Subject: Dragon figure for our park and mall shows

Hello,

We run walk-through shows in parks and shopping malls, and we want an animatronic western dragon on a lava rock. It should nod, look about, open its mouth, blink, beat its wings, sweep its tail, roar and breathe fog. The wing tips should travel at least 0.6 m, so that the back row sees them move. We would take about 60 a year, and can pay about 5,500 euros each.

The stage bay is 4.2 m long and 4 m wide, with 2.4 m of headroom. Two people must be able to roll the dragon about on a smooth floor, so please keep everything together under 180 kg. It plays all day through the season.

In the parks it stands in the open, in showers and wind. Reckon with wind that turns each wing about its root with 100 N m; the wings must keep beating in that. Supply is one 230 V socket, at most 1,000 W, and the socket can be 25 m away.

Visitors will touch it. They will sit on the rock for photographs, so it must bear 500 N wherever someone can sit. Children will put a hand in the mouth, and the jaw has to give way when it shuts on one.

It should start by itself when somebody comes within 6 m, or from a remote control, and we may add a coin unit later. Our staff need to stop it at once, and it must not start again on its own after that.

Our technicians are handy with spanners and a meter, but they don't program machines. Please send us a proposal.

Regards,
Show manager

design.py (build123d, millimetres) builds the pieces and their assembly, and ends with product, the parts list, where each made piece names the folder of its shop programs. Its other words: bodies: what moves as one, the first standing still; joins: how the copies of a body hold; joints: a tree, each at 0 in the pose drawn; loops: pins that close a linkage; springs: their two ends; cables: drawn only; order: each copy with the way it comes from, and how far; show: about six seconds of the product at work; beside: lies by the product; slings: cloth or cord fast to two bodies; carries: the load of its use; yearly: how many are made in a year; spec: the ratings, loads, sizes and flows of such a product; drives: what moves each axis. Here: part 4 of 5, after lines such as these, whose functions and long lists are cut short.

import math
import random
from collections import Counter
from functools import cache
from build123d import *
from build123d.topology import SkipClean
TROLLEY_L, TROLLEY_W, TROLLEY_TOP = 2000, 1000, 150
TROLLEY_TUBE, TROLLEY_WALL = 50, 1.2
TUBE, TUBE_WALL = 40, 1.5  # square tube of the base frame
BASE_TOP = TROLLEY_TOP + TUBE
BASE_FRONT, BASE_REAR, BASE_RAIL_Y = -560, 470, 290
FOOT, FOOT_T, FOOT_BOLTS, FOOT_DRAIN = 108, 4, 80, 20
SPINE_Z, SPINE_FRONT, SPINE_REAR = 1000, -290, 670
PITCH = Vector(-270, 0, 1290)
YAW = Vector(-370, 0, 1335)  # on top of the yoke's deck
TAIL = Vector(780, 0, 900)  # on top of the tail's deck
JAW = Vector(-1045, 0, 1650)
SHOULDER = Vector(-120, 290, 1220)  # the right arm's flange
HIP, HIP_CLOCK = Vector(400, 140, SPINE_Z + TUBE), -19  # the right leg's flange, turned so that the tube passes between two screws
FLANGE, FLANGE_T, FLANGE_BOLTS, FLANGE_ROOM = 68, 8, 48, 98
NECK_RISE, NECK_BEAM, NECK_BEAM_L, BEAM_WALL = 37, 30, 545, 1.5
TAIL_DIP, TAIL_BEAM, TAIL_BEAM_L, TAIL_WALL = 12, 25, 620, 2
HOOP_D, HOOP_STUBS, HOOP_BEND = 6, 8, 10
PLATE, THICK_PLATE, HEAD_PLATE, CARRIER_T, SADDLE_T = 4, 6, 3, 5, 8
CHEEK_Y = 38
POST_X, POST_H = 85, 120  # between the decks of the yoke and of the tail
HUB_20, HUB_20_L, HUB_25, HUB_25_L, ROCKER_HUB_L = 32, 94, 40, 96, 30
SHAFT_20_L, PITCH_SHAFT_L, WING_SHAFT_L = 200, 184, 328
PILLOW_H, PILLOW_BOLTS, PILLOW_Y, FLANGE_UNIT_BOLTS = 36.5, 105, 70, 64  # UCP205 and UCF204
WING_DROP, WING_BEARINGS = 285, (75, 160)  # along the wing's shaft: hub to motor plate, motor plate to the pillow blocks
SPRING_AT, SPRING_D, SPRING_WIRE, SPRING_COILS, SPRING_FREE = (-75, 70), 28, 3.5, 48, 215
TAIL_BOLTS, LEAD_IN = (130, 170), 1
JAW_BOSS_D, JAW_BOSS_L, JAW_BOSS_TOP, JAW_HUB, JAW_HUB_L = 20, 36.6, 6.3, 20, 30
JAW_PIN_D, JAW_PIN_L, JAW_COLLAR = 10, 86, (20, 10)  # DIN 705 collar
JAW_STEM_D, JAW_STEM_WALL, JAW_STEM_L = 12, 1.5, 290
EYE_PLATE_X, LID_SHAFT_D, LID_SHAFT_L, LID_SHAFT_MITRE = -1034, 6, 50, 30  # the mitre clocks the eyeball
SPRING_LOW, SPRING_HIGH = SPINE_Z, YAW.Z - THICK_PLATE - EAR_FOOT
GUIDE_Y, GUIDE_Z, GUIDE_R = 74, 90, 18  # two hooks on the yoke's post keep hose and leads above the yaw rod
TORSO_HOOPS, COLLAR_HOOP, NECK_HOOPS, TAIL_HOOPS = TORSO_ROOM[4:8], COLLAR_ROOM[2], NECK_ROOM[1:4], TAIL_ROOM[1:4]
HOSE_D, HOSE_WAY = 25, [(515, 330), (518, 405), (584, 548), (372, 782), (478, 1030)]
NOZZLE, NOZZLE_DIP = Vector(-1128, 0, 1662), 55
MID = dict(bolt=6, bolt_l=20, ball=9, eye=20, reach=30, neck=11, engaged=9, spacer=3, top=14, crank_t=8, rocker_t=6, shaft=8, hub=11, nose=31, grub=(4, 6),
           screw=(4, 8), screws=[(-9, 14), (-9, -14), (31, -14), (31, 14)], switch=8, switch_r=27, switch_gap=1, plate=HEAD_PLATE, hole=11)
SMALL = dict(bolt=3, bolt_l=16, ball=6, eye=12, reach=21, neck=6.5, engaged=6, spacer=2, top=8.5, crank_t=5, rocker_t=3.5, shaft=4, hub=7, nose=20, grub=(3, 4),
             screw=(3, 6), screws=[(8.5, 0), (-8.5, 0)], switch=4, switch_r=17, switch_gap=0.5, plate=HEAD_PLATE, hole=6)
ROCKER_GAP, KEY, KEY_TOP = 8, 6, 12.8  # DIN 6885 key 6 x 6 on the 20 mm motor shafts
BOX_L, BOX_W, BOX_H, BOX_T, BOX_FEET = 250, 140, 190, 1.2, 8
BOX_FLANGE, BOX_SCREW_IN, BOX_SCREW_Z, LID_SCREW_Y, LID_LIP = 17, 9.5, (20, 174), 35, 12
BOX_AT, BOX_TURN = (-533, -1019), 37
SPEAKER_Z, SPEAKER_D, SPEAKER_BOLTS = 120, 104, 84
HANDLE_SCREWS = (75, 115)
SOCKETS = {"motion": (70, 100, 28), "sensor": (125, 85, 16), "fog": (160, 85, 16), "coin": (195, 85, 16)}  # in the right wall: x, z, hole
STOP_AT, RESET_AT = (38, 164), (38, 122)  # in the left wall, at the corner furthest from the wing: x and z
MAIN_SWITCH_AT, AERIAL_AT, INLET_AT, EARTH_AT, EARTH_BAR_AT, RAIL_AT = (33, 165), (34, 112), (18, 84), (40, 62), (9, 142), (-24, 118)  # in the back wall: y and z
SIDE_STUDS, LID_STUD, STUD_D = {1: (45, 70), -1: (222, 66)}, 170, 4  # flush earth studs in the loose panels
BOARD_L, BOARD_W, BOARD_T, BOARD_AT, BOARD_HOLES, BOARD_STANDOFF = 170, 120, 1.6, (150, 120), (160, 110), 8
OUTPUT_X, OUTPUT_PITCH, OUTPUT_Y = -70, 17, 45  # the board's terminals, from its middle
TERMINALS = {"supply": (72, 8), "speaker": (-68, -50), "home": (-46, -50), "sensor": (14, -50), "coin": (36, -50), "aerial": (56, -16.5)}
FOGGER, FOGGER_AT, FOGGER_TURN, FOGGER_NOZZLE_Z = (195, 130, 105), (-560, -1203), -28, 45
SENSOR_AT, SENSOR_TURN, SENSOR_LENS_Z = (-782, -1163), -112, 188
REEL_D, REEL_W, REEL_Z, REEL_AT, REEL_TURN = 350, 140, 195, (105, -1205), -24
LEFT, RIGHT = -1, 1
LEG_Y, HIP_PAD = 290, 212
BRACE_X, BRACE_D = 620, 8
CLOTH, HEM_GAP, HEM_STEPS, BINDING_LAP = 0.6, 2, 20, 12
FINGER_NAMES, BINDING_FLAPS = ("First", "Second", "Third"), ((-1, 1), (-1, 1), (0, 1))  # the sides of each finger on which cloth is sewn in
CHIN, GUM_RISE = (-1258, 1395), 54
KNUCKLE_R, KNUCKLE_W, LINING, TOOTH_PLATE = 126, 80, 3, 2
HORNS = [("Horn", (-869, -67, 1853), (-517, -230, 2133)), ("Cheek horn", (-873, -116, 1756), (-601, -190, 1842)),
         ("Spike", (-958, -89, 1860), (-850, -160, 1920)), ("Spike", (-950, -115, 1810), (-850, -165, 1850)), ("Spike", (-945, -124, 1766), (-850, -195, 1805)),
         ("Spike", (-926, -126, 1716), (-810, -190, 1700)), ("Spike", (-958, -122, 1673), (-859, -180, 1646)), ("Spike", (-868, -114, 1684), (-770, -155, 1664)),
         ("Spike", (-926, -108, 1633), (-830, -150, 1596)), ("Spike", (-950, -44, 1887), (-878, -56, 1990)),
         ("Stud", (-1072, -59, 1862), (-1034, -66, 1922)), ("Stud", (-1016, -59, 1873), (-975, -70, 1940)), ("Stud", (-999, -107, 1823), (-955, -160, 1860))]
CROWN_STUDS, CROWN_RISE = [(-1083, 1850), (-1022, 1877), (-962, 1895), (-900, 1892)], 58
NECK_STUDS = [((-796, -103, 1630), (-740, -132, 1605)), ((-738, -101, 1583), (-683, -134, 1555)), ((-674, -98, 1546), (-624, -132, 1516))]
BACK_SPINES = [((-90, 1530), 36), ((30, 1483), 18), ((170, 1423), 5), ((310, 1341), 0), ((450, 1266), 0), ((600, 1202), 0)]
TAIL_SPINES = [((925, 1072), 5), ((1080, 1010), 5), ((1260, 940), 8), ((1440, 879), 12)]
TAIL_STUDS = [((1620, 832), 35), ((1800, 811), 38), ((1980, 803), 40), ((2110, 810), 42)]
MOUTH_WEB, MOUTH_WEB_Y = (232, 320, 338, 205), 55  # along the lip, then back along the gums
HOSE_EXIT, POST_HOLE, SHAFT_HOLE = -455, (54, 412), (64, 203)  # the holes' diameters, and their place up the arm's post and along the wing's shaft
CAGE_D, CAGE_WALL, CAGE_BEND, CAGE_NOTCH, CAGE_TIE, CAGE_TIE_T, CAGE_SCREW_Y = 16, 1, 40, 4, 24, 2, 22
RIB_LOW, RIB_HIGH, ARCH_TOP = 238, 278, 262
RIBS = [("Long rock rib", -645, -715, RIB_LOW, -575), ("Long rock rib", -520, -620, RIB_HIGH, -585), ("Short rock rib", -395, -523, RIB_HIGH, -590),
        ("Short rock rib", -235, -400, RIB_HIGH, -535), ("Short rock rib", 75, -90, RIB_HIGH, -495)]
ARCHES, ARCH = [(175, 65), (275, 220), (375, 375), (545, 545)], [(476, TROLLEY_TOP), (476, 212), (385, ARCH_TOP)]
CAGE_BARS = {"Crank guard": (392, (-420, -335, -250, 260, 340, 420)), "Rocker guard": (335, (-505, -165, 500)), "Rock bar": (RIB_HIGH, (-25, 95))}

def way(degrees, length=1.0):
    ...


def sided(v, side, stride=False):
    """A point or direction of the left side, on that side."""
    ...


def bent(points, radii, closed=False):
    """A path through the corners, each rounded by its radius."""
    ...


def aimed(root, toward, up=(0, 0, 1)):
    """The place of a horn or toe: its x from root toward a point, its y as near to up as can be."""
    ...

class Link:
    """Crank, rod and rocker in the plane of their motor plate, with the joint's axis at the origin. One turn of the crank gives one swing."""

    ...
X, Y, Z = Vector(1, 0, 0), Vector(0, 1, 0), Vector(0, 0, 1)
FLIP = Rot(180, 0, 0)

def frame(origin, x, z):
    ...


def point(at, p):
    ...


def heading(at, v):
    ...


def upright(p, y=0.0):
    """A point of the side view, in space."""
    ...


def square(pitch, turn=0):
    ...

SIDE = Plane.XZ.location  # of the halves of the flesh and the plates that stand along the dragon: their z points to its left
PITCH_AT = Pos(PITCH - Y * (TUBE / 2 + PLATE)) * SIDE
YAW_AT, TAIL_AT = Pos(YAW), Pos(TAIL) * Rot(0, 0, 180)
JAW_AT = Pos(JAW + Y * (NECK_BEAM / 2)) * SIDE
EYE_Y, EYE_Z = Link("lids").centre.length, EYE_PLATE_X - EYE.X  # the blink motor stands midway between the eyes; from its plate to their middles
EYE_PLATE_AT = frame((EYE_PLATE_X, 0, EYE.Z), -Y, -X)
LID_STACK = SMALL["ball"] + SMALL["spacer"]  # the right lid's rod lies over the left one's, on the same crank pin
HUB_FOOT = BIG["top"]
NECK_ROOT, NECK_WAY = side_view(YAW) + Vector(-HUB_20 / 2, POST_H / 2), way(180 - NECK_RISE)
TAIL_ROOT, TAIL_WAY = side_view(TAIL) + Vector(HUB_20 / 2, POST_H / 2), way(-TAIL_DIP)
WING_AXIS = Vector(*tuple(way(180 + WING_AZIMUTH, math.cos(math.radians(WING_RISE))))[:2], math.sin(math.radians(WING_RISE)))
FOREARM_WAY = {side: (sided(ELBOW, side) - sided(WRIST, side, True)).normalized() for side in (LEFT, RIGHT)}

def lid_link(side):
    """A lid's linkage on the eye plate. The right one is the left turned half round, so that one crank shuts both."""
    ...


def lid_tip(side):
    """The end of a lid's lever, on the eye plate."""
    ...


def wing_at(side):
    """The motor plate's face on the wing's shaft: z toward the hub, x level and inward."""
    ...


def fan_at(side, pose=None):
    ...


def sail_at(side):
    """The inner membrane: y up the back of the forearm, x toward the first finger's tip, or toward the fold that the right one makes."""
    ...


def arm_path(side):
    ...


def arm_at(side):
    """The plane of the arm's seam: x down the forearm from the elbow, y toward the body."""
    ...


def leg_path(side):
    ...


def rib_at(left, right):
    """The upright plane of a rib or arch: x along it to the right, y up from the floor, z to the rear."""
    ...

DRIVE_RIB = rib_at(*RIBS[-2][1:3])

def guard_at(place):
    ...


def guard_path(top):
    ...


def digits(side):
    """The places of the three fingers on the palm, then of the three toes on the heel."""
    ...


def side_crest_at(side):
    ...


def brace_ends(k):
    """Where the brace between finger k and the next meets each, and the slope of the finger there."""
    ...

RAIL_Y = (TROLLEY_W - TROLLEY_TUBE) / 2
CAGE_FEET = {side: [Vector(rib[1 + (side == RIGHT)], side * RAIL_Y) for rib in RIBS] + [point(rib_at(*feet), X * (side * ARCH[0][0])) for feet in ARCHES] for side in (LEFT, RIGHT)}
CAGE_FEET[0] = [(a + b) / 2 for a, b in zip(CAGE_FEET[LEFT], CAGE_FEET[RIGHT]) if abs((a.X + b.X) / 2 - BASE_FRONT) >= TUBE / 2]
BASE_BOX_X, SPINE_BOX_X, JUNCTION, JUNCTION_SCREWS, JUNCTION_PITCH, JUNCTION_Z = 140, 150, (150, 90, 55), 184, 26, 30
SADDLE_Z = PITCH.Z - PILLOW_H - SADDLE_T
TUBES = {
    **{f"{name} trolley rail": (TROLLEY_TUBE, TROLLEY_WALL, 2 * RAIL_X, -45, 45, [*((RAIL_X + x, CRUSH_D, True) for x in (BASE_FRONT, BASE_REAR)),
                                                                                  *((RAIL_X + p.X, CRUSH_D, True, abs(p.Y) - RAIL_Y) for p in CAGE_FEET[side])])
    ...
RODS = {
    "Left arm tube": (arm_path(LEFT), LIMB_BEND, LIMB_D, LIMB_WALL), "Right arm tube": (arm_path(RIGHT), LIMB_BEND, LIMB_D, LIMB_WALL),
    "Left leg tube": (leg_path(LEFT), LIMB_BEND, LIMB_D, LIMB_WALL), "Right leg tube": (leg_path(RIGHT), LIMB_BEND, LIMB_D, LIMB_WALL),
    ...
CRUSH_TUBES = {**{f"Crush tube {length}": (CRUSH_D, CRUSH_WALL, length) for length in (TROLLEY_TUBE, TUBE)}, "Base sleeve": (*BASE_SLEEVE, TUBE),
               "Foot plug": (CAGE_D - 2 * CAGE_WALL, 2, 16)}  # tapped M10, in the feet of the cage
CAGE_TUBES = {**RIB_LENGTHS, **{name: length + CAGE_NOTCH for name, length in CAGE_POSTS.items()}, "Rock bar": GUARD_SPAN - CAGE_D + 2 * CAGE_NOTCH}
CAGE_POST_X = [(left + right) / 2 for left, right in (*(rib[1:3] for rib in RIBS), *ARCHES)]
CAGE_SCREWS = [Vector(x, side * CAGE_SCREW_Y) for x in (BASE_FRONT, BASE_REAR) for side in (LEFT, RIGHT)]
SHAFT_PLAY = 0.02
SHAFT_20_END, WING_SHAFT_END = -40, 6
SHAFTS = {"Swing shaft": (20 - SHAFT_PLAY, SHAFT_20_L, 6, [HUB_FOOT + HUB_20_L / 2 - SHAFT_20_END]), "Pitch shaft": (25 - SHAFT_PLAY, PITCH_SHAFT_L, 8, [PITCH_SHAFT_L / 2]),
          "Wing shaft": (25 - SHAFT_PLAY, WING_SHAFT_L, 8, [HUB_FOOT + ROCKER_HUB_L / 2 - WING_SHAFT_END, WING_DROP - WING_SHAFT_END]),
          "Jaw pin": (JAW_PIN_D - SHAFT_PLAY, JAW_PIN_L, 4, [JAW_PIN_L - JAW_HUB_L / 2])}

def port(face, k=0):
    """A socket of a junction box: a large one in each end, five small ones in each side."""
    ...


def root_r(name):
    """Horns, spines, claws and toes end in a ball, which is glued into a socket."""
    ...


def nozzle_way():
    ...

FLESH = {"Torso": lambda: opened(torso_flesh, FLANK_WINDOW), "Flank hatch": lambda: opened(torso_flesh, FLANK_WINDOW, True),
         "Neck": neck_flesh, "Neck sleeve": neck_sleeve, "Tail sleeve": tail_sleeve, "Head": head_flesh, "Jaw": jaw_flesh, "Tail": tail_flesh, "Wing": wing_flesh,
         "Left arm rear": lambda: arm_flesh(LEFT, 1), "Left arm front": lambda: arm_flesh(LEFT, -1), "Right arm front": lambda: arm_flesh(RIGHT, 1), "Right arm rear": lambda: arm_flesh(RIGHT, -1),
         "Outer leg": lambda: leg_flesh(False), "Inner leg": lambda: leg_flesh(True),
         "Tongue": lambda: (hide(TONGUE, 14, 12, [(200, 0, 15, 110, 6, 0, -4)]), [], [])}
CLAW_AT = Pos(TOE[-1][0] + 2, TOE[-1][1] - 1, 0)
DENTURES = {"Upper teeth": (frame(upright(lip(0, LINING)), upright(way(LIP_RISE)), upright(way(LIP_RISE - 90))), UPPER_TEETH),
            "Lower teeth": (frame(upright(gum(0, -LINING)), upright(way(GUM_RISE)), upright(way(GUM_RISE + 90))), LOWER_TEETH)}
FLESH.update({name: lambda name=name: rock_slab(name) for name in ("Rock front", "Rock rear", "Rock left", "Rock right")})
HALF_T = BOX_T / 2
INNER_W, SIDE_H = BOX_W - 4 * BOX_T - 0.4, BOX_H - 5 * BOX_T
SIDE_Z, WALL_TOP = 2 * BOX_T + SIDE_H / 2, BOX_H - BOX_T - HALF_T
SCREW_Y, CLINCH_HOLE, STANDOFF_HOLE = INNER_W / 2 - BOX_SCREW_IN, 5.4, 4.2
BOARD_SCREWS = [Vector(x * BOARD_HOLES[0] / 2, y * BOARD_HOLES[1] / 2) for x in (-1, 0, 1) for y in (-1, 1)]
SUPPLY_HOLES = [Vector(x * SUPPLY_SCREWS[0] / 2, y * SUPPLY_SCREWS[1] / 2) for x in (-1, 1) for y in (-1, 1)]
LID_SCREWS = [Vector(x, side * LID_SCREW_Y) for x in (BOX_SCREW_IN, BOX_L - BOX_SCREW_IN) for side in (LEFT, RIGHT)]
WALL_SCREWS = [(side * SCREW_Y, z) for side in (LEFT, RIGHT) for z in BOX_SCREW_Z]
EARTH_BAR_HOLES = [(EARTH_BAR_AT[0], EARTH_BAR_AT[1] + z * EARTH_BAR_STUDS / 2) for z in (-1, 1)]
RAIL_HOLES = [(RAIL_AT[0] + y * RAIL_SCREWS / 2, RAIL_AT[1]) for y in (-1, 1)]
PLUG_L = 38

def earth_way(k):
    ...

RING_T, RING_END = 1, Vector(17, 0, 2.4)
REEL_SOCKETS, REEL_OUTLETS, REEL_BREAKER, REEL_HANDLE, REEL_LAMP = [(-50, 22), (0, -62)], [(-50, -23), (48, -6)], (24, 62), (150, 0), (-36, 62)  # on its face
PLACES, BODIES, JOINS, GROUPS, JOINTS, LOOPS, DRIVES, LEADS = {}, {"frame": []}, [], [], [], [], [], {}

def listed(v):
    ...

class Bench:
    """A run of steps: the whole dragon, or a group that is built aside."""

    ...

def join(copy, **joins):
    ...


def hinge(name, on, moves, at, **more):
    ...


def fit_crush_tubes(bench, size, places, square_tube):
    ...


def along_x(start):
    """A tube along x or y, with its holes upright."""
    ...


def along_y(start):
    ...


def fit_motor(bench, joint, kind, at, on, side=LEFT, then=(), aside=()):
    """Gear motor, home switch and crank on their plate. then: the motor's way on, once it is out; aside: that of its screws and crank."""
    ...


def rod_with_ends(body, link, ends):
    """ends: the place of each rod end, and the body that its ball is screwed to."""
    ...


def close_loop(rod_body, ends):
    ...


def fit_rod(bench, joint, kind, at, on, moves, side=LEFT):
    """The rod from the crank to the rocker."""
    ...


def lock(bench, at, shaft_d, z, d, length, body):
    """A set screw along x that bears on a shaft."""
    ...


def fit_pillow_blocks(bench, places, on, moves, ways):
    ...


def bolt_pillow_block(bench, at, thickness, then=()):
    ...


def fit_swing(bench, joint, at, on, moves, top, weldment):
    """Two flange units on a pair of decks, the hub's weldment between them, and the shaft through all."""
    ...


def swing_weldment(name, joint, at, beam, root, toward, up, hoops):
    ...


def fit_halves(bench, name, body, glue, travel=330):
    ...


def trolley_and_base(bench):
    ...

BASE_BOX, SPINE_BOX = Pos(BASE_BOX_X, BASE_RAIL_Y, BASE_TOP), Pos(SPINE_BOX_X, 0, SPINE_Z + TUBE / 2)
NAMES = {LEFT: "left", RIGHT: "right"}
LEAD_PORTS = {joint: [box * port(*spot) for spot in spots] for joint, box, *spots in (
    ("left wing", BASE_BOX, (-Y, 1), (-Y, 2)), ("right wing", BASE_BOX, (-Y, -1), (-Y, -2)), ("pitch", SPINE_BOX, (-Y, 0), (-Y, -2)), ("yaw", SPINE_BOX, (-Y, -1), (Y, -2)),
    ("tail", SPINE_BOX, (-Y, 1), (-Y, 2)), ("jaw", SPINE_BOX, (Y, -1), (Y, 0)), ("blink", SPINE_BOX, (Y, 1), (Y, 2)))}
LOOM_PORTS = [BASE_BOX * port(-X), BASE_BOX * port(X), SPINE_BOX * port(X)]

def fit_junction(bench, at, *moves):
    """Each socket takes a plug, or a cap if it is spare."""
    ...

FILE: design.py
def rock_cage():
    bench = Bench("rock cage")
    tie, bench.ribs, bars = bench.put("Cage tie", Pos(0, 0, BASE_TOP)), [], []

    def post(at, x, y, top, way_in, **joins):
        foot = BASE_TOP if abs(x - BASE_FRONT) < TUBE / 2 else TROLLEY_TOP
        post_copy = bench.put(f"Rock post {top - CAGE_D // 2 - foot}", frame((x, y, foot), heading(at, X), Z), way_in, **joins)
        if foot == TROLLEY_TOP:
            bench.put("Foot plug", Pos(x, y, foot), -Z * 20, weld=post_copy)
        return post_copy

    for (name, left, right, top, start), x in zip(RIBS, CAGE_POST_X):
        at, lying = rib_at(left, right), frame((start, top, 0), Z, X)
        if len(bench.ribs) < len(RIBS) - 1:
            bench.ribs.append(bench.put(name, at * lying, Z * 30, weld=post(at, x, 0, top, Z * 60, weld=tie)))
        else:  # the last rib closes over the ends of the bars
            for kind, (high, places) in CAGE_BARS.items():
                seats = [guard_at(place) * (Location() if kind in RODS else frame(guard_path(high)[0], Z, X)) for place in places]
                bars += bench.put(kind, seats, heading(guard_at(0), way(25, 30)), weld=bench.ribs[-1])
            bench.ribs.append(bench.put(name, at * lying, heading(guard_at(0), way(-22, 30)), weld=bars))
            post(at, x, 0, top, -Z * 100, weld=[tie, bench.ribs[-1]])
        for side, foot_x in ((LEFT, left), (RIGHT, right)):
            post(at, foot_x, side * RAIL_Y, top, -Z * 30, weld=bench.ribs[-1])
    for feet, x in zip(ARCHES, CAGE_POST_X[len(RIBS):]):
        bench.ribs.append(bench.put("Rock arch", rib_at(*feet), Z * 130, weld=post(rib_at(*feet), x, 0, ARCH_TOP, Z * 60, weld=tie)))
        bench.put("Foot plug", [Pos(point(rib_at(*feet), (side * ARCH[0][0], TROLLEY_TOP, 0))) for side in (LEFT, RIGHT)], -Z * 20, weld=bench.ribs[-1])
    return bench


def wing_shaft_at(side):
    return frame(wing_at(side).position, heading(fan_at(side), X), sided(WING_AXIS, side))


def wing_drive(bench, side):
    name, at, clocked = NAMES[side] + " wing", wing_at(side), wing_shaft_at(side)
    out, unit = heading(at, Z), Bench(name + " shaft", name)
    rocker_hub = unit.put("Rocker hub", clocked * Pos(0, 0, HUB_FOOT))
    unit.put("Wing rocker", at * Pos(0, 0, ROCKER_GAP) * Rot(0, 0, Link("wing", side).angle), out * -20, weld=rocker_hub)
    unit.put("Wing shaft", clocked * Pos(0, 0, WING_SHAFT_END), out * 60)
    unit.put("Spring pin 8x40", clocked * frame((0, -HUB_25 / 2, HUB_FOOT + ROCKER_HUB_L / 2), X, Y), heading(clocked, -Y) * 50, press=rocker_hub)
    blocks = [at * Pos(0, 0, z) * Rot(0, 0, -90) for z in WING_BEARINGS]
    fit_pillow_blocks(unit, blocks, "frame", name, [out * 300] * 2)
    bench.add(unit, heading(at, X) * 30, out * 300)
    for seat in blocks:
        bolt_pillow_block(bench, seat, CARRIER_T)
    fit_motor(bench, name, "wing", at, "frame", side, [heading(at, Y) * (side * 400)])
    fit_rod(bench, name, "wing", at, "frame", name, side)

def fit_jaw(bench, boss):
    """The pin is fast in the jaw's hub, and runs in the boss between the rocker and a collar."""
    bench.put("Jaw bush", JAW_AT * Pos(0, 0, JAW_BOSS_TOP), -Y * 20, press=boss)
    bench.put("Jaw bush", JAW_AT * Pos(0, 0, JAW_BOSS_TOP - JAW_BOSS_L) * FLIP, Y * 20, press=boss)
    jaw, stem = Bench("jaw frame", "jaw"), upright(way(180 + GUM_RISE))
    over, hub_at = upright(way(GUM_RISE + 90)), JAW_AT * Pos(0, 0, ROCKER_GAP + MID["rocker_t"]) * Rot(0, 0, GUM_RISE)
    jaw_hub, pin_at = jaw.put("Jaw hub", hub_at), hub_at * Pos(0, 0, JAW_HUB_L - JAW_PIN_L)
    jaw.put("Jaw rocker", JAW_AT * Pos(0, 0, ROCKER_GAP) * Rot(0, 0, Link("jaw").angle), Y * 20, weld=jaw_hub)
    stem_copy = jaw.put("Jaw stem", frame(JAW + stem * (JAW_HUB / 2), Y, stem), stem * 20, weld=jaw_hub)
    bow = jaw.put("Jaw bow", frame(JAW + stem * (JAW_HUB / 2 + JAW_STEM_L) + over * ((JAW_STEM_D + HOOP_D) / 2), stem, over), over * 20, weld=stem_copy)
    jaw.put("Jaw pin", pin_at, Y * 60)
    jaw.put("Spring pin 4x20", hub_at * frame((0, -JAW_HUB / 2, JAW_HUB_L / 2), X, Y), heading(hub_at, -Y) * 30, press=jaw_hub)
    bench.add(jaw, -Y * 100)
    bench.put("Jaw collar", pin_at * Rot(0, 0, 180), Y * 30, body="jaw")
    lock(bench, pin_at * Rot(0, 0, 180), JAW_PIN_D - SHAFT_PLAY, JAW_COLLAR[1] / 2, 6, 6, "jaw")
    fit_motor(bench, "jaw", "jaw", JAW_AT, "neck")
    fit_rod(bench, "jaw", "jaw", JAW_AT, "neck", "jaw")
    return [stem_copy, bow]


def fit_eyes(bench, shafts):
    """Each lid turns on the shaft that carries its eyeball. Lid, rod and eyeball go on together; then one screw takes both rods to the crank."""
    link, d, half = Link("lids"), SMALL["bolt"], SMALL["ball"] / 2
    fit_motor(bench, "blink", "lids", EYE_PLATE_AT * lid_link(LEFT), "neck", aside=[-X * 5, (Z - Y) * 150])
    for side, rod_body in ((LEFT, "blink rod"), (RIGHT, "right lid rod")):
        body, high = NAMES[side] + " eyelid", Z * (SMALL["top"] + SMALL["spacer"] + half + LID_STACK * (side == RIGHT))
        pin, tip, centre = point(lid_link(LEFT), link.pin) + high, lid_tip(side) + high, EYE_PLATE_AT * Pos(-side * EYE_Y, 0, EYE_Z)
        ends = [(EYE_PLATE_AT * frame(pin, tip - pin, Z), "blink crank"), (EYE_PLATE_AT * frame(tip, pin - tip, Z), body)]
        eye = Bench(NAMES[side] + " eye", body)
        eye.put(body.capitalize(), centre)
        for holder, (end, carrier) in zip((bench, eye), ends):
            holder.put(f"Spacer M{d}", end * Pos(0, 0, -half - SMALL["spacer"]), -X * 4, heading(end, Y) * 40, body=carrier)
        eye.add(rod_with_ends(rod_body, link, ends), -X, heading(ends[1][0], X) * 40)
        eye.bolt("ISO4762", d, SMALL["bolt_l"], LID_STACK + SMALL["rocker_t"], [ends[1][0] * Pos(0, 0, half)])
        eye.put("Eye", centre * Rot(0, 0, 90 + 90 * side), -X * 0.3, -Z * 70, body="neck", glue=shafts[side])
        bench.add(eye, -X * LID_SHAFT_L, Y * (side * 120))
        if side == LEFT:
            hinge("blink", "neck", body, centre * FLIP, range=[-end for end in link.range[::-1]])
        else:
            hinge("right lid", "neck", body, centre)
        close_loop(rod_body, ends)
    bench.screw("ISO4762", d, 20, [ends[0][0] * Pos(0, 0, half)], "blink crank")


def fit_head(bench):
    """Head plate, eye plate and skull bow are one weldment with the neck beam."""
    head_plate = bench.put("Head plate", Pos(0, NECK_BEAM / 2 + HEAD_PLATE, 0) * SIDE, Y * 50, weld=bench.beam)
    boss = bench.put("Jaw boss", JAW_AT * Pos(0, 0, JAW_BOSS_TOP - JAW_BOSS_L), Y * 20, weld=head_plate)
    eye_plate = bench.put("Eye plate", EYE_PLATE_AT * Pos(0, 0, -HEAD_PLATE), -X * 50, weld=head_plate)
    shafts = {side: bench.put("Lid shaft", EYE_PLATE_AT * Rot(0, 0, 90 + 90 * side) * Pos(EYE_Y, 0, -HEAD_PLATE), -X * 20, weld=eye_plate) for side in (LEFT, RIGHT)}
    bench.skull = bench.put("Skull bow", SIDE, Z * 100, weld=[bench.beam, eye_plate])
    bench.jaw = fit_jaw(bench, boss)
    fit_eyes(bench, shafts)


def neck_unit():
    bench, weld = Bench("neck unit", "yoke"), Bench("yoke", "yoke")
    main_hub = weld.put("Main hub", Pos(PITCH - Y * (HUB_25_L / 2)) * frame((0, 0, 0), Z, Y))
    cheeks = [weld.put("Pitch rocker", PITCH_AT * Pos(0, 0, ROCKER_GAP), -Y * 30, weld=main_hub), weld.put("Yoke cheek", Pos(PITCH + Y * CHEEK_Y) * SIDE, Y * 30, weld=main_hub)]
    deck = weld.put("Yoke deck", YAW_AT * Pos(0, 0, -THICK_PLATE), Z * 20, weld=cheeks)
    post = weld.put("Deck post", YAW_AT * Pos(POST_X, 0, 0), Z * 20, weld=deck)
    weld.put("Yoke top", YAW_AT * Pos(0, 0, POST_H), Z * 20, weld=post)
    weld.put("Spring ear", frame((SPRING_AT[0] - PLATE / 2, SPRING_AT[1], SPRING_HIGH), -Y, X), -Z * 20, weld=deck)
    for side in (LEFT, RIGHT):
        weld.put("Hose guide", frame(YAW + Vector(POST_X, 0, GUIDE_Z), Y * side, X * side), Y * (side * 20), weld=post)
    bench.add(weld)
    neck = swing_weldment("neck", "yaw", YAW_AT, "Neck beam", NECK_ROOT, NECK_WAY, way(90 - NECK_RISE), NECK_HOOPS)
    fit_head(neck)
    fit_swing(bench, "yaw", YAW_AT, "yoke", "neck", PLATE, neck)
    bench.put("Pitch shaft", Pos(PITCH - Y * (PITCH_SHAFT_L / 2)) * frame((0, 0, 0), Z, Y), -Y * 160)
    bench.put("Spring pin 8x40", frame(PITCH - X * (HUB_25 / 2), Y, X), X * -200, press=main_hub)
    bench.blocks = [frame(PITCH + Y * (side * PILLOW_Y), X * -side, Y * side) for side in (LEFT, RIGHT)]
    fit_pillow_blocks(bench, bench.blocks, "frame", "yoke", [-Y * 60, Y * 60])
    bench.hoops, bench.skull, bench.jaw = neck.hoops, neck.skull, neck.jaw
    return bench


def tail_unit():
    bench = Bench("tail unit")
    deck = bench.put("Tail deck", TAIL_AT * Pos(0, 0, -PLATE))
    post = bench.put("Deck post", TAIL_AT * Pos(POST_X, 0, 0), Z * 20, weld=deck)
    bench.put("Tail top", TAIL_AT * Pos(0, 0, POST_H), Z * 20, weld=post)
    bench.put("Tail tongue", TAIL_AT * Pos(0, 0, POST_H - TUBE - THICK_PLATE), -X * 20, weld=post)
    tail = swing_weldment("tail", "tail", TAIL_AT, "Tail beam", TAIL_ROOT, TAIL_WAY, way(-90 - TAIL_DIP), TAIL_HOOPS)
    bench.bones = [*tail.hoops, tail.put("Tail tube", SIDE, -Z * 100, weld=tail.beam)]
    fit_swing(bench, "tail", TAIL_AT, "frame", "tail", THICK_PLATE, tail)
    return bench


def flange_at(side, hip):
    """Its z points out from the body."""
    p = HIP if hip else SHOULDER
    return frame((p.X, side * p.Y, p.Z), upright(way(HIP_CLOCK * hip)), Y * side)


def fit_limb(bench, side, hip, lining=None):
    at, kind = flange_at(side, hip), "leg" if hip else "arm"
    limb, foot = Bench(f"{NAMES[side]} {kind}"), (leg_path if hip else arm_path)(side)[-1]
    bone = limb.put(f"{NAMES[side].capitalize()} {kind} tube", Location())
    limb.put("Limb flange", at, Y * (-side * 20), weld=bone)
    limb.put("Foot plate", Pos(foot - Z * FOOT_T), -Z * 20, weld=bone)
    flesh = limb.put(lining, Pos(0, side * LEG_Y, 0) * SIDE, Y * (-side * 260), glue=bone) if lining else None
    bench.add(limb, Y * (side * 200))
    bench.screw("ISO4762", 8, 16, [at * Pos(p + Z * FLANGE_T) for p in square(FLANGE_BOLTS)])
    return bone, flesh


def fit_body():
    bench = Bench("body")
    spine = bench.put("Spine", along_x((SPINE_FRONT, 0, SPINE_Z)))
    fit_crush_tubes(bench, TUBE, [Pos(TAIL.X - x, 0, SPINE_Z - TUBE / 2) for x in TAIL_BOLTS], spine)
    hoops = [bench.put(f"Torso hoop {'ABCD'[k]}", along_x((room[0], 0, SPINE_Z)), X * 660, weld=spine) for k, room in enumerate(TORSO_HOOPS)]
    post = bench.put("Neck post", Pos(PITCH.X, 0, SPINE_Z + TUBE / 2), Z * 30, weld=spine)
    hoops.append(bench.put("Collar hoop", Location(), -X * 300, weld=post))
    bench.put("Pitch plate", PITCH_AT * Pos(0, 0, -PLATE), -Y * 30, weld=[spine, post])
    arm = bench.put("Shoulder arm", frame((PITCH.X + TUBE / 2, 0, SHOULDER.Z), -Y, X), X * 30, weld=post)
    bars = [bench.put("Shoulder bar", along_y((SHOULDER.X, FLANGE_T - SHOULDER.Y, SHOULDER.Z)), Z * 50, weld=arm), bench.put("Hip bar", along_y((HIP.X, FLANGE_T - HIP.Y, HIP.Z)), Z * 50, weld=spine)]
    bench.put("Saddle", Pos(PITCH.X, 0, SADDLE_Z), Z * 30, weld=post)
    bench.put("Spring lug", frame((SPRING_AT[0] - PLATE / 2, SPRING_AT[1], SPRING_LOW), Y, X), Y * 30, weld=spine)
    for side in (LEFT, RIGHT):
        for hip, bar_copy in enumerate(bars):
            bench.put("Body flange", flange_at(side, hip) * Pos(0, 0, -FLANGE_T), Y * (side * 20), weld=bar_copy)
    fit_motor(bench, "pitch", "pitch", PITCH_AT, "frame")
    fit_junction(bench, SPINE_BOX, Z * 240, -X * 210, Y * 400)
    neck, tail = neck_unit(), tail_unit()
    bench.add(neck, Z * 3, -X * 80, (Z - X) * 450)
    for seat in neck.blocks:
        bolt_pillow_block(bench, seat, SADDLE_T, [heading(seat, Z) * 60, X * 40, heading(seat, Z) * 240])
    fit_rod(bench, "pitch", "pitch", PITCH_AT, "frame", "yoke")
    bench.put("Balance spring", Pos(*SPRING_AT, SPRING_LOW), X * 40, Y * 300)
    bench.add(tail, X * 400)
    bench.bolt("ISO4017", 10, 65, TUBE + 2 * THICK_PLATE, [TAIL_AT * Pos(x, 0, POST_H + THICK_PLATE) for x in TAIL_BOLTS])

    flesh = {"Neck": fit_halves(bench, "Neck", "neck", neck.hoops), "Tail": fit_halves(bench, "Tail", "tail", tail.bones), "Jaw": fit_halves(bench, "Jaw", "jaw", neck.jaw)}
    flesh["Head"] = fit_halves(bench, "Head", "neck", [neck.skull])
    for a, b in zip(flesh["Head"], flesh["Neck"]):
        join(a, glue=b)
    flesh["Torso"] = fit_halves(bench, "Torso", "frame", hoops)
    for name in ("Neck", "Tail"):
        halves = []
        for side, torso, beyond in zip((LEFT, RIGHT), flesh["Torso"], flesh[name]):
            halves.append(bench.put(f"{name} sleeve {NAMES[side]}", SIDE, Y * (side * 330), body=name.lower(), glue=[torso, beyond, *halves]))
            SLINGS.append([halves[-1], name.lower(), "frame"])
    bench.arms, bench.legs = {}, {}
    for side in (LEFT, RIGHT):
        bench.arms[side], _ = fit_limb(bench, side, False)
        bench.legs[side] = fit_limb(bench, side, True, f"{NAMES[side].capitalize()} leg inner")
    bench.flesh = flesh
    return bench


NOZZLE_AT = frame(NOZZLE, Y, -upright(nozzle_way()))


def fit_horn(bench, name, root, toward, body, flesh, up=Z):
    at = aimed(root, toward, up)
    bench.put(name, at, heading(at, X) * 90, body=body, glue=flesh)


def dress(bench, body):
    """Mouth, horns and crests."""
    flesh, head, linings = body.flesh, dict(zip((LEFT, RIGHT), body.flesh["Head"])), []
    bench.put("Fog nozzle", NOZZLE_AT, upright(nozzle_way()) * 70, body="neck", glue=flesh["Head"])
    for name, teeth, part in (("Palate", "Upper teeth", "Head"), ("Gums", "Lower teeth", "Jaw")):
        mouth, at = Bench(name.lower(), "neck" if part == "Head" else "jaw"), DENTURES[teeth][0]
        denture = mouth.put(teeth, at, glue=flesh[part])
        lining_copy = mouth.put(name, at, heading(at, Z) * 30, glue=[denture, *flesh[part]])
        if name == "Gums":
            mouth.put("Tongue", at * Pos(0, 0, LINING), heading(at, Z) * 20, glue=lining_copy)
        bench.add(mouth, heading(at, Z) * 3, heading(at, -X) * 400)
        linings.append(lining_copy)
    for side in (LEFT, RIGHT):
        SLINGS.append([bench.put("Mouth web", Pos(0, side * MOUTH_WEB_Y, 0) * SIDE, Y * (side * 120), body="neck", glue=linings), "neck", "jaw"])
    bench.put("Crest", SIDE, Vector(100, 0, 140), body="neck", glue=flesh["Neck"])
    for side, neck in zip((LEFT, RIGHT), flesh["Neck"]):
        bench.put("Side crest", side_crest_at(side), heading(side_crest_at(side), Y) * 80, body="neck", glue=neck)
        for root, toward in NECK_STUDS:
            fit_horn(bench, "Dark stud", sided(root, side), sided(toward, side), "neck", neck)
        for name, root, toward in HORNS[::-1]:
            fit_horn(bench, name, sided(root, side), sided(toward, side), "neck", head[side])
    for name, spots, part, owner in (("Stud", [(p, CROWN_RISE) for p in CROWN_STUDS], "Head", "neck"), ("Back spine", BACK_SPINES, "Torso", "frame"),
                                     ("Back spine", TAIL_SPINES, "Tail", "tail"), ("Dark stud", TAIL_STUDS, "Tail", "tail")):
        for p, rise in spots:
            fit_horn(bench, name, upright(p), upright(Vector(p) + way(rise)), owner, flesh[part])


def fit_wing(bench, side, arm):
    name, at, clocked = NAMES[side] + " wing", fan_at(side), wing_shaft_at(side)
    wing, outward = Bench(name, name), heading(at, Z) * -side
    main_hub = wing.put("Main hub", clocked * Pos(0, 0, WING_DROP - HUB_25_L / 2))
    tubes = [wing.put(n + " finger tube", at, heading(at, X) * 20, outward * 60, weld=main_hub) for n in FINGER_NAMES]
    for k, brace in enumerate(("Upper brace", "Lower brace")):
        wing.put(brace, at * frame((BRACE_X, brace_ends(k)[0][0], -side * (BRACE_D + CLOTH) / 2), X, Y), outward * 30, weld=tubes[k:k + 2])
    bindings = [wing.copy(n + " finger binding", at) for n in FINGER_NAMES]
    for binding, finger in zip(bindings, tubes):
        wing.steps.append({"put": [binding], "in_place": "wound"})
        join(binding, glue=finger)
    panels = [wing.put(n + " fan panel", at * Pos(0, 0, -CLOTH / 2), outward * 0.1, heading(at, X) * 1500, sew=bindings[k:k + 2]) for k, n in enumerate(("Upper", "Lower"))]
    if side == RIGHT:
        panels.append(wing.put("Right sail panel", at * Pos(0, 0, -CLOTH / 2), outward * 0.1, heading(at, Y) * 200, sew=bindings[0]))
    inner = wing.put("Wing flesh " + "BA"[side == RIGHT], at, outward * -80, glue=[*tubes, *bindings])
    bench.add(wing, heading(clocked, Z) * 130)
    bench.put("Spring pin 8x40", clocked * frame((0, -HUB_25 / 2, WING_DROP), X, Y), heading(clocked, Y) * (side * 45), body=name, press=main_hub)
    outer = bench.put("Wing flesh " + "AB"[side == RIGHT], at, outward * 45, heading(at, X) * 200, body=name, glue=[*tubes, inner, *bindings])
    if side == LEFT:
        sail = bench.put("Left sail", sail_at(side), Z * 900, glue=[arm[0], inner])
    else:
        sail = bench.put("Right sail", sail_at(side) * Pos(0, 0, -CLOTH / 2), heading(sail_at(side), -Z) * 100, glue=arm[1], sew=panels[-1])
    SLINGS.append([sail, "frame", name])


SLINGS = []
BOX = Pos(*BOX_AT, BOX_FEET) * Rot(0, 0, BOX_TURN)
FOGGER_PLACE, SENSOR_PLACE, REEL_PLACE = Pos(*FOGGER_AT) * Rot(0, 0, FOGGER_TURN), Pos(*SENSOR_AT) * Rot(0, 0, SENSOR_TURN), Pos(*REEL_AT) * Rot(0, 0, REEL_TURN)
FOG_OUTLET = FOGGER_PLACE * frame((0, 0, FOGGER_NOZZLE_Z), -Y, -X)
REEL_FACE = REEL_PLACE * frame((0, 0, REEL_Z), -Y, -X)


def right_wall(x, z):
    return BOX * frame((x, -INNER_W / 2, z), X, -Y)


def left_wall(x, z):
    return BOX * frame((x, INNER_W / 2, z), X, Y)


def back_wall(y, z):
    return BOX * frame((BOX_L, y, z), Y, X)


def fit_panel_part(bench, name, at, nut):
    bench.put(name, at, heading(at, Z) * 45)
    bench.put(nut, at * Pos(0, 0, -BOX_T) * FLIP, heading(at, -Z) * 40)


EARTHS, EARTH_BAR = {}, BOX * frame((BOX_L - BOX_T, *EARTH_BAR_AT), Z, -X)


def fit_earth(bench, name, at, sheet):
    """at: on the sheet's outer face, with z into the box. The powder is masked off under the terminal."""
    inward = heading(at, Z)
    bench.put("Earth stud", at, inward * -15, press=sheet)
    bench.put("Ring terminal", at * Pos(0, 0, BOX_T), inward * 14)
    bench.put("Nylon nut M4", at * Pos(0, 0, BOX_T + RING_T), inward * 12)
    EARTHS[name] = [point(at, RING_END + Z * BOX_T), heading(at, X)]


def control_box():
    bench, back = Bench("control box"), heading(BOX, X)
    shell = bench.put("Box body", BOX)
    bench.put("Clinch nut", [BOX * Pos(p.X, p.Y, WALL_TOP - HALF_T) * FLIP for p in LID_SCREWS], -Z * 10, heading(BOX, Y) * 150, press=shell)
    bench.put("Box foot", [BOX * Pos(x, side * 50, 0) for x in (22, BOX_L - 22) for side in (LEFT, RIGHT)], -Z * 10, glue=shell)
    bench.put("Power supply", BOX * Pos(BOX_L / 2, 0, BOX_T), heading(BOX, Y) * 150)
    bench.screw("ISO7380", 4, 6, [BOX * Pos(BOX_L / 2 + p.X, p.Y, 0) * FLIP for p in SUPPLY_HOLES])
    front = BOX * frame((0, 0, SPEAKER_Z), Y, -X)
    bench.put("Speaker", front, back * -70)
    bench.bolt("ISO7380", 4, 12, 3 + BOX_T, [front * Pos(p + Z * 3) for p in square(SPEAKER_BOLTS)])
    rail_at = back_wall(*RAIL_AT) * Pos(0, 0, -BOX_T) * FLIP
    rail = bench.put("DIN rail", rail_at, back * -20)
    bench.bolt("ISO7380", 4, 8, 1 + BOX_T, [back_wall(*p) for p in RAIL_HOLES])
    fit_earth(bench, "cord", BOX * frame((BOX_L, *EARTH_AT), Z, -X), shell)
    studs = [BOX * frame((BOX_L, *p), Z, -X) for p in EARTH_BAR_HOLES]
    bench.put("Earth stud", studs, back * 15, press=shell)
    bench.put("Earth bar", EARTH_BAR, back * -14)
    bench.put("Nylon nut M4", [at * Pos(0, 0, BOX_T + 1.5) for at in studs], back * -12)
    for name, x in (("Contactor", 9), ("Breaker", -9)):
        bench.put(name, rail_at * Pos(x, 0, 0), heading(BOX, -Y) * 90, clamp=rail)
    bench.put("Main switch", back_wall(*MAIN_SWITCH_AT), back * 30, snap=shell)
    fit_panel_part(bench, "Aerial", back_wall(*AERIAL_AT), "Switch nut M8")
    fit_panel_part(bench, "Mains gland", back_wall(*INLET_AT), "Gland nut")
    for side, name in ((1, "Box board side"), (-1, "Box socket side")):
        wall, at = Bench(name.lower()), BOX * frame((0, side * INNER_W / 2, SIDE_Z), X, Y * -side)
        sheet, inward = wall.put(name, at), heading(at, Z)
        for x, out in ((2 * BOX_T, X), (BOX_L - 2 * BOX_T, -X)):
            wall.put("Clinch nut", [BOX * frame((x, side * SCREW_Y, z), Y, out) for z in BOX_SCREW_Z], heading(BOX, out) * 10, press=sheet)
        fit_earth(wall, side, BOX * frame((SIDE_STUDS[side][0], side * INNER_W / 2, SIDE_STUDS[side][1]), -X if side < 0 else Z, Y * -side), sheet)
        if side > 0:
            board_at = at * Pos(BOARD_AT[0], BOARD_AT[1] - SIDE_Z, BOARD_STANDOFF)
            wall.put("Standoff", [board_at * Pos(p - Z * BOARD_STANDOFF) for p in BOARD_SCREWS], inward * -15, press=sheet)
            wall.put("Sequencer board", board_at, inward * 30)
            wall.screw("ISO7380", 3, 6, [board_at * Pos(p + Z * BOARD_T) for p in BOARD_SCREWS])
            for button, spot in (("Stop button", STOP_AT), ("Reset button", RESET_AT)):
                fit_panel_part(wall, button, left_wall(*spot), "Panel nut M16")
        else:
            for x, z, d in SOCKETS.values():
                fit_panel_part(wall, f"Socket {d}", right_wall(x, z), f"Panel nut M{d}")
        bench.add(wall, inward * -60)
    for x, out in ((0, -X), (BOX_L, X)):
        bench.screw("ISO7380", 4, 8, [BOX * frame((x, y, z), Y, out) for y, z in WALL_SCREWS])
    lid, top = Bench("box lid"), BOX * Pos(0, 0, BOX_H)
    fit_earth(lid, "lid", top * Pos(LID_STUD, 0, 0) * Rot(0, 0, 180) * FLIP, lid.put("Box lid", top * Pos(BOX_L / 2, 0, 0) * Rot(0, 0, 90)))
    lid.put("Handle", top, Z * 20)
    lid.bolt("ISO7380", 4, 10, 1.5 + BOX_T, [top * Pos(x, 0, 1.5) for x in HANDLE_SCREWS])
    bench.add(lid, Z * 40)
    bench.screw("ISO7380", 4, 8, [top * Pos(p) for p in LID_SCREWS])
    for name, (x, z, d) in SOCKETS.items():
        bench.put("Socket cap" if name == "coin" else f"Plug {d}", right_wall(x, z), heading(BOX, -Y) * 30)
    return bench


def assemble():
    bench = Bench()
    rails = trolley_and_base(bench)
    for side in (LEFT, RIGHT):
        wing_drive(bench, side)
    cage, body = rock_cage(), fit_body()
    bench.add(cage, Z * 400)
    bench.screw("TAPPING", 4.2, 13, [Pos(p + Z * (BASE_TOP + CAGE_TIE_T)) for p in CAGE_SCREWS])
    bench.screw("ISO4017", 10, 65, [Pos(p + Z * (TROLLEY_TOP - TROLLEY_TUBE)) * FLIP for feet in CAGE_FEET.values() for p in feet])  # from below, into the foot plugs
    bench.add(body, Z * 400)
    for side in (LEFT, RIGHT):
        # the bolts of the hands go in from above, those of the heels from below
        bench.bolt("ISO4017", 12, 25, 2 * FOOT_T, [Pos(arm_path(side)[-1] + p) for p in square(FOOT_BOLTS)])
        bench.bolt("ISO4017", 12, 25, 2 * FOOT_T, [Pos(leg_path(side)[-1] + p - Z * (2 * FOOT_T)) * FLIP for p in square(FOOT_BOLTS)])
    slabs, ribs = [], cage.ribs
    for name, under, moves in (("Rock front", ribs[:4], (Z * 3, -X * 800)), ("Rock rear", ribs[7:], (Z * 3, X * 800)),
                               *((f"Rock {NAMES[side]}", ribs[3:8], (FOREARM_WAY[side] * 230, heading(DRIVE_RIB, X) * (side * 900))) for side in (LEFT, RIGHT))):
        slabs.append(bench.put(name, Pos(0, 0, TROLLEY_TOP), *moves, glue=[*under, *(slabs if len(slabs) > 1 else [])]))
    for side in (LEFT, RIGHT):
        name, arm, (bone, inner) = NAMES[side].capitalize(), [], body.legs[side]
        for part, turn in zip(("rear", "front")[::-side], (Location(), FLIP)):
            at = arm_at(side) * turn
            arm.append(bench.put(f"{name} arm {part}", at, X * math.copysign(170, heading(at, Z).X), glue=[body.arms[side], *arm]))
        leg = [inner, bench.put(f"{name} leg outer", Pos(0, side * LEG_Y, 0) * SIDE, Y * (side * 160), glue=[bone, inner])]
        for k, at in enumerate(digits(side)):
            halves, seam = (arm, arm_at(side)) if k < 3 else (leg, frame((0, side * LEG_Y, 0), X, Y * -side))
            off = point(seam.inverse(), at.position).Z
            halves = halves if abs(off) < root_r("Toe") - 13 else [halves[off < 0]]
            toe = bench.put("Toe", at, heading(at, X) * 60, glue=halves)
            bench.put("Claw", at * CLAW_AT, heading(at, X) * 40, glue=toe)
        bench.put(name + " web", arm_at(side) * Pos(0, 0, -CLOTH / 2), heading(arm_at(side), Z) * 200, glue=arm)
        fit_wing(bench, side, arm)
    dress(bench, body)
    # the hatches are set in silicone; for service their seam, or that of head or tail, is slit and sealed again
    for side, torso in zip((LEFT, RIGHT), body.flesh["Torso"]):
        bench.put(f"Flank hatch {NAMES[side]}", SIDE, Y * (side * 70), glue=torso)
    bench.add(control_box(), Z * 300)
    bench.step([bench.copy("Fog machine", FOGGER_PLACE), bench.copy("Fog machine cap", FOGGER_PLACE * Pos(FOGGER[0] - 40, -30, FOGGER[2]))], Z * 200)
    bench.put("Hose clip", FOG_OUTLET * Pos(0, 0, 16), heading(FOG_OUTLET, Z) * 30)
    bench.step([bench.copy("Sensor post", SENSOR_PLACE), bench.copy("Sensor lens", SENSOR_PLACE * frame((24, 0, SENSOR_LENS_Z), Y, X))], Z * 200)
    axle = REEL_PLACE * frame((0, 0, REEL_Z), Y, X)
    fittings = (("Reel socket", REEL_SOCKETS), ("Reel outlet", REEL_OUTLETS), ("Reel breaker", [REEL_BREAKER]), ("Reel handle", [REEL_HANDLE]))
    bench.step([bench.copy("Reel stand", REEL_PLACE), bench.copy("Reel drum", axle), bench.copy("Reel cable", axle), *(bench.copy(name, REEL_FACE * Pos(p)) for name, spots in fittings for p in spots)], -Y * 400)
    return [*GROUPS, *bench.steps]


ORDER = assemble()


# ================================================================ cables
def cable(d, finish, *runs):
    """runs: a body, then its points. A point may be (point, direction); otherwise the direction follows from its neighbours."""
    points = [(body, *(p if isinstance(p, list) else [p, None])) for body, *own in runs for p in own]
    places, through = [Vector(p) for _, p, _ in points], []
    for k, (body, _, given) in enumerate(points):
        ahead, behind = places[min(k + 1, len(places) - 1)] - places[k], places[k] - places[max(k - 1, 0)]
        tangent = Vector(given) if given is not None else sum((v.normalized() for v in (ahead, behind) if v.length), Vector())
        through.append([body, [round(c, 1) for c in places[k]], [round(c, 3) for c in tangent.normalized()]])
    return {"d": d, "finish": finish, "through": through}


def leaves(at, z=0):
    return [point(at, (0, 0, z)), heading(at, Z)]


def enters(at, z=0):
    return [point(at, (0, 0, z)), heading(at, -Z)]


def lead(joint, switch=False, run=25):
    """Where a motor's or a home switch's lead leaves it, and a point straight on."""
    body, *ends = LEADS[joint]
    at, out = ends[2:] if switch else ends[:2]
    return body, [at, out], [at + out * run, out]


def gate(at, run=20):
    """Into a plug at a junction box."""
    return enters(at, PLUG_L + run), enters(at, PLUG_L)


def plugged(joint, switch=False, run=12):
    return gate(LEAD_PORTS[joint][switch], run)


def backward(points):
    return [[p, -t] for p, t in points[::-1]]


def up_the_leg(side):
    return [[Vector(HOSE_WAY[0][0], side * (LEG_Y - 95), 228), Y * side], *([upright(p, side * LEG_Y), upright(t)] for p, t in LEG_RUN), [Vector(HIP.X + 78, side * 190, HIP.Z), Y * -side]]


def beside_neck(s, y):
    return upright(NECK_ROOT + NECK_WAY * s + way(90 - NECK_RISE, 30), y)


def guide(side):
    return YAW + Vector(POST_X, side * GUIDE_Y, GUIDE_Z - 2.5)


def to_the_head(k, joint, switch, run, *points):
    """One of four leads side by side, from the spine's box along the right of the neck."""
    shift = Vector(5, 0, 6) * (k - 1.5)
    return (("frame", *backward(plugged(joint, switch)), Vector(125, 150, 1160) + shift * 2, Vector(10, 150, 1330) + shift), ("yoke", Vector(-140, 90, 1405) + shift, [guide(RIGHT) + shift, -X]),
            ("neck", *(beside_neck(s, y) + shift for s, y in ((150, 58), (330, 46), (420, 44))), *points, *backward(lead(joint, switch, run)[1:])))


def terminal(x, y):
    """A terminal's place on the face of the board, in the box."""
    return BOARD_AT[0] + x, BOARD_Y, BOARD_AT[1] + y


def earth(name, run=8):
    """Into the barrel of a ring terminal."""
    at, out = EARTHS[name]
    return [at + out * run, -out], [at, -out]


def bonded(k):
    """Out of a way of the earth bar."""
    return leaves(EARTH_BAR * Pos(earth_way(k)), -1), leaves(EARTH_BAR * Pos(earth_way(k)), 8)


def in_box(*points):
    return [point(BOX, p) for p in points]


HOSE_RUN = bent(HOSE_WAY, 75)
LEG_RUN = [(HOSE_RUN.position_at(t), HOSE_RUN.tangent_at(t)) for t in (0, 0.09, 0.18, 0.27, 0.34, 0.42, 0.55, 0.66, 0.78)]
RUBBER, GREEN, BOARD_Y = "black rubber", "green rubber", INNER_W / 2 - BOARD_STANDOFF - BOARD_T
THROAT = upright(nozzle_way())
SOCKET_AT = {name: right_wall(x, z) for name, (x, z, _) in SOCKETS.items()}

# Supply rails
#   230 V 3 A: reel with 30 mA trip - gland - two-pole main switch - 10 A breaker with 30 mA trip - power supply. The fog machine has a 2 A cord of its own, behind the reel's trip.
#   The cord's earth has a stud of its own; the earth bar, bolted to the same bare sheet, has one wire each to supply, lid, both sides and loom.
#   24 V 25 A: power supply - contactor - board. The stop button breaks the contactor's coil, and with it motors and fog trigger. The coil holds itself by the contactor's second pole,
#   so after a stop or a power cut nothing moves until the reset button is pressed.
#   5 V 0.5 A: from the board's converter, for the controller, the sound player and the radio receiver, whose aerial stands outside the box.
# The loom (15 cores of 1.5 mm2, one of them the frame's earth, and 9 of 0.5 mm2) runs from the motion plug to the base's junction box; a second one runs on to the spine's.
#   outputs 1 to 7, at rated torque: pitch 4.2 A, yaw 2.5 A, tail 2.5 A, left and right wing 4.2 A, jaw 1.3 A, lids 0.2 A, each by a two-core lead that plugs into the nearer box.
#   Each has a fuse, a transistor and a shunt. The controller pulses a motor up to speed, so that it never draws its stall current, and stops the show at 0.8 of rated current:
#   all seven then come to 15.3 A, and a wing pushes with 150 N m in mid swing, about 100 N at its tips.
#   inputs 1 to 7: their home switches, each by a three-core lead that plugs into the same box
#   output 8: the fog machine's trigger, by the fog plug; start inputs: the infrared sensor by the sensor plug, a coin unit by its socket, and the radio's four keys, one of them stop
#   The sound player drives the speaker through the board's amplifier.
#   No drive has a brake. Pitch, jaw and wings park with their cranks at dead centre, where no load turns them: the left wing at its lowest, the right one at its highest.
#   Yaw and tail park straight, the lids open. Cut off elsewhere, an axis can creep no further than the end of its swing.
# The fog hose is silicone, 20 by 25. From the floor to the head it only rises, so all condensate runs back to a 2 mm weep hole in its loop on the floor.
# The ties that hold hose and leads to cage, spine and hoops aren't drawn
CABLES = [
    cable(HOSE_D, "dark grey rubber",
          ("frame", leaves(FOG_OUTLET, 10), leaves(FOG_OUTLET, 32), (-672, -1135, 22), (-761, -1048, 15), (-799, -930, 13), (-745, -800, 15), (-640, -790, 22), (-530, -810, 75), (-474, -755, 160),
           (HOSE_EXIT - 10, -650, 180), (-464, -520, 186), (-458, -380, 200), (-430, -250, 206), (-300, -60, 211), *((x, -22, 217 + x / 50) for x in CAGE_POST_X[4:8]), (470, -70, 226), *up_the_leg(LEFT),
           (430, -90, 1095), (230, -110, 1210), (20, -120, 1340)),
          ("yoke", (-150, -76, 1411), [guide(LEFT), -X]),
          ("neck", beside_neck(150, -66), beside_neck(330, -46), beside_neck(480, -42), (-900, -26, 1735), [Vector(-1025, 0, 1738), -X], [NOZZLE - THROAT * 62, THROAT], [NOZZLE - THROAT * 27, THROAT])),
    cable(16, RUBBER, ("frame", leaves(SOCKET_AT["motion"], PLUG_L), *in_box((100, -170, 85), (200, -175, 35), (320, -90, 18), (320, 70, 2)), (-490, -740, 11), (-590, -725, 12), (-668, -770, 40), (-700, -860, 12), (-630, -900, 12),
                       (-500, -850, 45), (-440, -755, 145), [Vector(HOSE_EXIT + 16, -650, 175), Y], (-436, -520, 178), (-425, -385, 198), (-390, -250, 215), (-250, -30, 248), (-130, 130, 225), (-80, 250, 220), *gate(LOOM_PORTS[0]))),
    cable(3, GREEN, ("frame", leaves(BASE_BOX * port(X) * Pos(0, 30, 0)), point(BASE_BOX, (JUNCTION_SCREWS / 2, -26, 16)), [point(BASE_BOX, (JUNCTION_SCREWS / 2, -3, 4.6)), Y])),  # the frame's earth
    cable(14, RUBBER, ("frame", *backward(gate(LOOM_PORTS[1])), (360, 210, 218), (450, 130, 222), *up_the_leg(RIGHT), (440, 90, 1090), (375, 20, 1085), *gate(LOOM_PORTS[2]))),
    cable(7, RUBBER, (*lead("left wing", run=10), (-226, -92, 252), (-180, -62, 248), (-60, 0, 240), (130, 120, 222), *plugged("left wing"))),
    cable(4, RUBBER, (*lead("left wing", True, 10), (10, -200, 240), (180, -22, 240), *plugged("left wing", True))),
    cable(7, RUBBER, (*lead("right wing", run=4), (-312, 136, 290), (-260, 125, 246), (-100, 100, 250), (80, 150, 225), *plugged("right wing"))),
    cable(4, RUBBER, (*lead("right wing", True, 25), (-90, 290, 255), (40, 175, 240), *plugged("right wing", True))),
    cable(7, RUBBER, (*lead("pitch", run=40), (112, -128, 1085), *plugged("pitch"))),
    cable(4, RUBBER, (*lead("pitch", True, 50), (-150, 100, 1070), (-60, 80, 1040), (10, -20, 1040), (65, -110, 1048), *plugged("pitch", True))),
    cable(7, RUBBER, (*lead("tail", run=2), (750, 72, 858), (700, 112, 858), (500, 90, 890), (400, -40, 940), (230, -140, 1030), *plugged("tail"))),
    cable(4, RUBBER, (*lead("tail", True, 8), (556, -66, 842), (480, -105, 900), (250, -118, 1040), *plugged("tail", True))),
    cable(7, RUBBER, (*lead("yaw", run=4), (-100, -182, 1290)), ("frame", (-30, -165, 1200), (95, -140, 1075), *plugged("yaw"))),
    cable(4, RUBBER, (*lead("yaw", True, 10), (-180, 62, 1282), (-120, 120, 1280)), ("frame", (-30, 130, 1190), (70, 125, 1075), *plugged("yaw", True))),
    cable(6, RUBBER, *to_the_head(0, "jaw", False, 6, (-795, 38, 1772))),
    cable(3, RUBBER, *to_the_head(1, "jaw", True, 8, (-830, 66, 1700), (-885, 68, 1672))),

    cable(4, RUBBER, *to_the_head(2, "blink", False, 4, (-850, 62, 1770), (-930, 36, 1812), (-965, 10, 1817))),
    cable(3, RUBBER, *to_the_head(3, "blink", True, 6, (-850, 66, 1760), (-905, 30, 1772), (-940, 2, 1765))),
    cable(5, RUBBER, ("frame", leaves(SOCKET_AT["sensor"], PLUG_L), *in_box((120, -150, 55), (40, -140, 12)), (-600, -1080, 5), (-700, -1075, 4), enters(SENSOR_PLACE * frame((0, 0, 5), Y, -X), 45))),
    cable(5, "red rubber", ("frame", leaves(SOCKET_AT["fog"], PLUG_L), *in_box((165, -160, 75), (160, -215, 50)), enters(FOGGER_PLACE * frame((FOGGER[0] - 20, FOGGER[1] / 2, 40), X, Y)))),
    cable(8, RUBBER, ("frame", leaves(REEL_FACE * Pos(REEL_SOCKETS[0]), PLUG_L), (10, -1100, 185), (-50, -990, 70), (-150, -860, 12), *in_box((350, 18, 55)), enters(back_wall(*INLET_AT), 25), enters(back_wall(*INLET_AT), -14))),
    cable(7, RUBBER, ("frame", leaves(REEL_FACE * Pos(REEL_SOCKETS[1]), PLUG_L), (-20, -1215, 70), (-130, -1320, 12), (-205, -1430, 5), (-135, -1490, 5), (-122, -1420, 12), (-220, -1380, 12), (-330, -1325, 14),
                      enters(FOGGER_PLACE * frame((FOGGER[0], 0, 25), Y, X)))),
    *(cable(3, GREEN, ("frame", *start, *in_box(*points), *end)) for start, points, end in (
        (in_box((236, *INLET_AT)), [(228, 28, 96)], earth("cord")),
        (bonded(0), [(214, 12, 100), (222, 30, 25.2)], ()),  # to the supply
        (bonded(1), [(190, 4, 90), (185, -30, 62), (190, -56, 64)], earth(-1)),
        (bonded(2), [(170, 6, 100), (100, 20, 62), (60, 40, 92)], earth(1)),
        (bonded(3), [(160, -4, 130), (100, -30, 116), (SOCKETS["motion"][0] + 8, 12 - INNER_W / 2, SOCKETS["motion"][1] + 6)], ()),  # to the loom
        (bonded(4), [(170, 8, 140), (130, 0, 90), (100, 0, 130), (125, 0, 172)], earth("lid")))),  # long enough to lay the lid aside
    *(cable(d, finish, ("frame", *in_box(*points))) for d, finish, points in (
        *((3, colour + " rubber", [Vector(p) + Y * shift for p in points]) for colour, shift in (("brown", 2), ("blue", -2)) for points in (  # live and neutral
            [(234, *INLET_AT), (200, 20, 92), (185, 24, 130), (198, 32, 160), (233, MAIN_SWITCH_AT[0], MAIN_SWITCH_AT[1] - 1.6)],  # cord to main switch
            [(233, MAIN_SWITCH_AT[0], MAIN_SWITCH_AT[1] + 1.6), (205, 28, 172), (198, -10, 178), (214, -31, 176), (222, -33, 159)],  # main switch to breaker
            [(222, -33, 77), (222, -33, 55), (222, -33, 25.2)])),  # breaker to supply
        (2, RUBBER, [(222, -5, 25.2), (216, -8, 55), (210, -15, 77)]),  # the return of the contactor's coil
        (4, "red rubber", [(222, -15, 25.2), (222, -15, 55), (222, -15, 77)]),  # supply to contactor
        (4, "red rubber", [(222, -15, 159), (212, -8, 174), (200, 25, 160), terminal(*TERMINALS["supply"])]),  # contactor to board
        (4, RUBBER, [(222, 10, 25.2), (218, 18, 70), (216, 30, 120), terminal(TERMINALS["supply"][0], TERMINALS["supply"][1] + 9.5)]),
        (4, RUBBER, [(STOP_AT[0], INNER_W / 2 - 36, STOP_AT[1]), (52, 10, 170), (185, -12, 176), (208, -15, 159)]),  # three cores: 24 V to the stop button, on to the holding pole, and from reset to the coil
        (3, RUBBER, [(STOP_AT[0] + 3, INNER_W / 2 - 36, STOP_AT[1]), (54, 22, 160), (64, 32, 142), (52, 37, 128), (RESET_AT[0], INNER_W / 2 - 22, RESET_AT[1])]),  # stop button to reset button
        (2, RUBBER, [(BOX_L - 9, *AERIAL_AT), (222, 32, 108), (209, 40, 104), terminal(*TERMINALS["aerial"])]),
        (3, RUBBER, [(55, 0, SPEAKER_Z), (70, 15, 100), terminal(*TERMINALS["speaker"])]),  # speaker
        *((d, RUBBER, [(x, 12 - INNER_W / 2, z), (x + 2, -25, z + rise), terminal(*to)]) for (x, z, _), (d, rise, to) in zip(SOCKETS.values(), (
            (12, 6, (OUTPUT_X + OUTPUT_PITCH, OUTPUT_Y)), (4, -6, TERMINALS["sensor"]), (4, 10, (OUTPUT_X + 7 * OUTPUT_PITCH, OUTPUT_Y)), (4, -6, TERMINALS["coin"])))),
        (6, RUBBER, [(SOCKETS["motion"][0] + 6, 12 - INNER_W / 2, SOCKETS["motion"][1] - 8), (86, -25, 80), terminal(*TERMINALS["home"])]))),
]


# ================================================================ the pieces
STEEL, STRONG = "mild steel S235", "structural steel S355"  # the second for what wind or a hand bends
BLACK, GREY, HIDE, ORANGE, BONE = "black paint", "#858d99 paint", "#70403f silicone", "#f2521c", "#bfc2b8 silicone"
# moulded shells: the shape that each is, and whether it is its mirror image
SHELLS = {**{f"{name} {side}": (name, side == "right") for name in ("Torso", "Flank hatch", "Neck", "Neck sleeve", "Head", "Jaw", "Tail", "Tail sleeve") for side in ("left", "right")},
          **{name: (name, False) for name in FLESH if " arm " in name or name.startswith("Rock") or name == "Tongue"},
          "Left leg outer": ("Outer leg", False), "Right leg outer": ("Outer leg", True), "Right leg inner": ("Inner leg", False), "Left leg inner": ("Inner leg", True),
          "Wing flesh A": ("Wing", False), "Wing flesh B": ("Wing", True)}
PIECES = {}


def made(material, finish, *names, **more):
    PIECES.update({name: {"folder": name.lower().replace(" ", "_"), "material": material, "finish": finish, **more} for name in names})


def bought(name, what, finish=None, grams=None, **more):
    PIECES[name] = {"bought": what, **({"finish": finish, "grams": grams} if finish else {}), **more}


def thread(male, d, pitch, a, b):
    return {"male": male, "d": d, "pitch": pitch, "from": listed(a), "to": listed(b)}


PITCHES = {3: 0.5, 4: 0.7, 6: 1, 8: 1.25, 10: 1.5, 12: 1.75}
made(STEEL, BLACK, *TUBES, *CRUSH_TUBES, *RODS, "Body flange", "Limb flange", "Spring lug", "Spring ear", "Yoke cheek", "Tail tongue", "Cage tie", "Jaw rocker", "Main hub", "Swing hub", "Rocker hub", "Jaw hub", "Jaw boss")
made(STRONG, BLACK, *(name for name in RODS if name.endswith((" tube", " guard", " arch"))), *CAGE_TUBES, "Neck beam", "Tail beam", "Skull bow", "Jaw stem", "Pitch rocker", "Yaw rocker", "Tail rocker", "Wing rocker",
     "Foot plate", "Wing plate", "Wing carrier", "Pitch plate", "Saddle", "Yoke deck", "Yoke top", "Tail deck", "Tail top", "Head plate", "Eye plate")
made(STEEL, GREY, f"Crush tube {TROLLEY_TUBE}", "Left trolley rail", "Right trolley rail", "Trolley end", "Trolley middle", "Caster pad")
made(STEEL, ORANGE + " paint", "Upper brace", "Lower brace")
made(STRONG, "zinc steel", "Crank 35", "Crank 40", "Crank hub", "Jaw crank", "Lid crank")
made("steel C45", "blackened steel", *SHAFTS)
made("stainless steel 304", "stainless steel", "Lid shaft")
made("alloy steel 42CrMo4", "blackened steel", "Spacer M10")  # the ball's flat presses on it with 510 MPa
made("brass C360", "brass", "Spacer M6", "Spacer M3")
made("spring steel", "spring steel", "Balance spring")
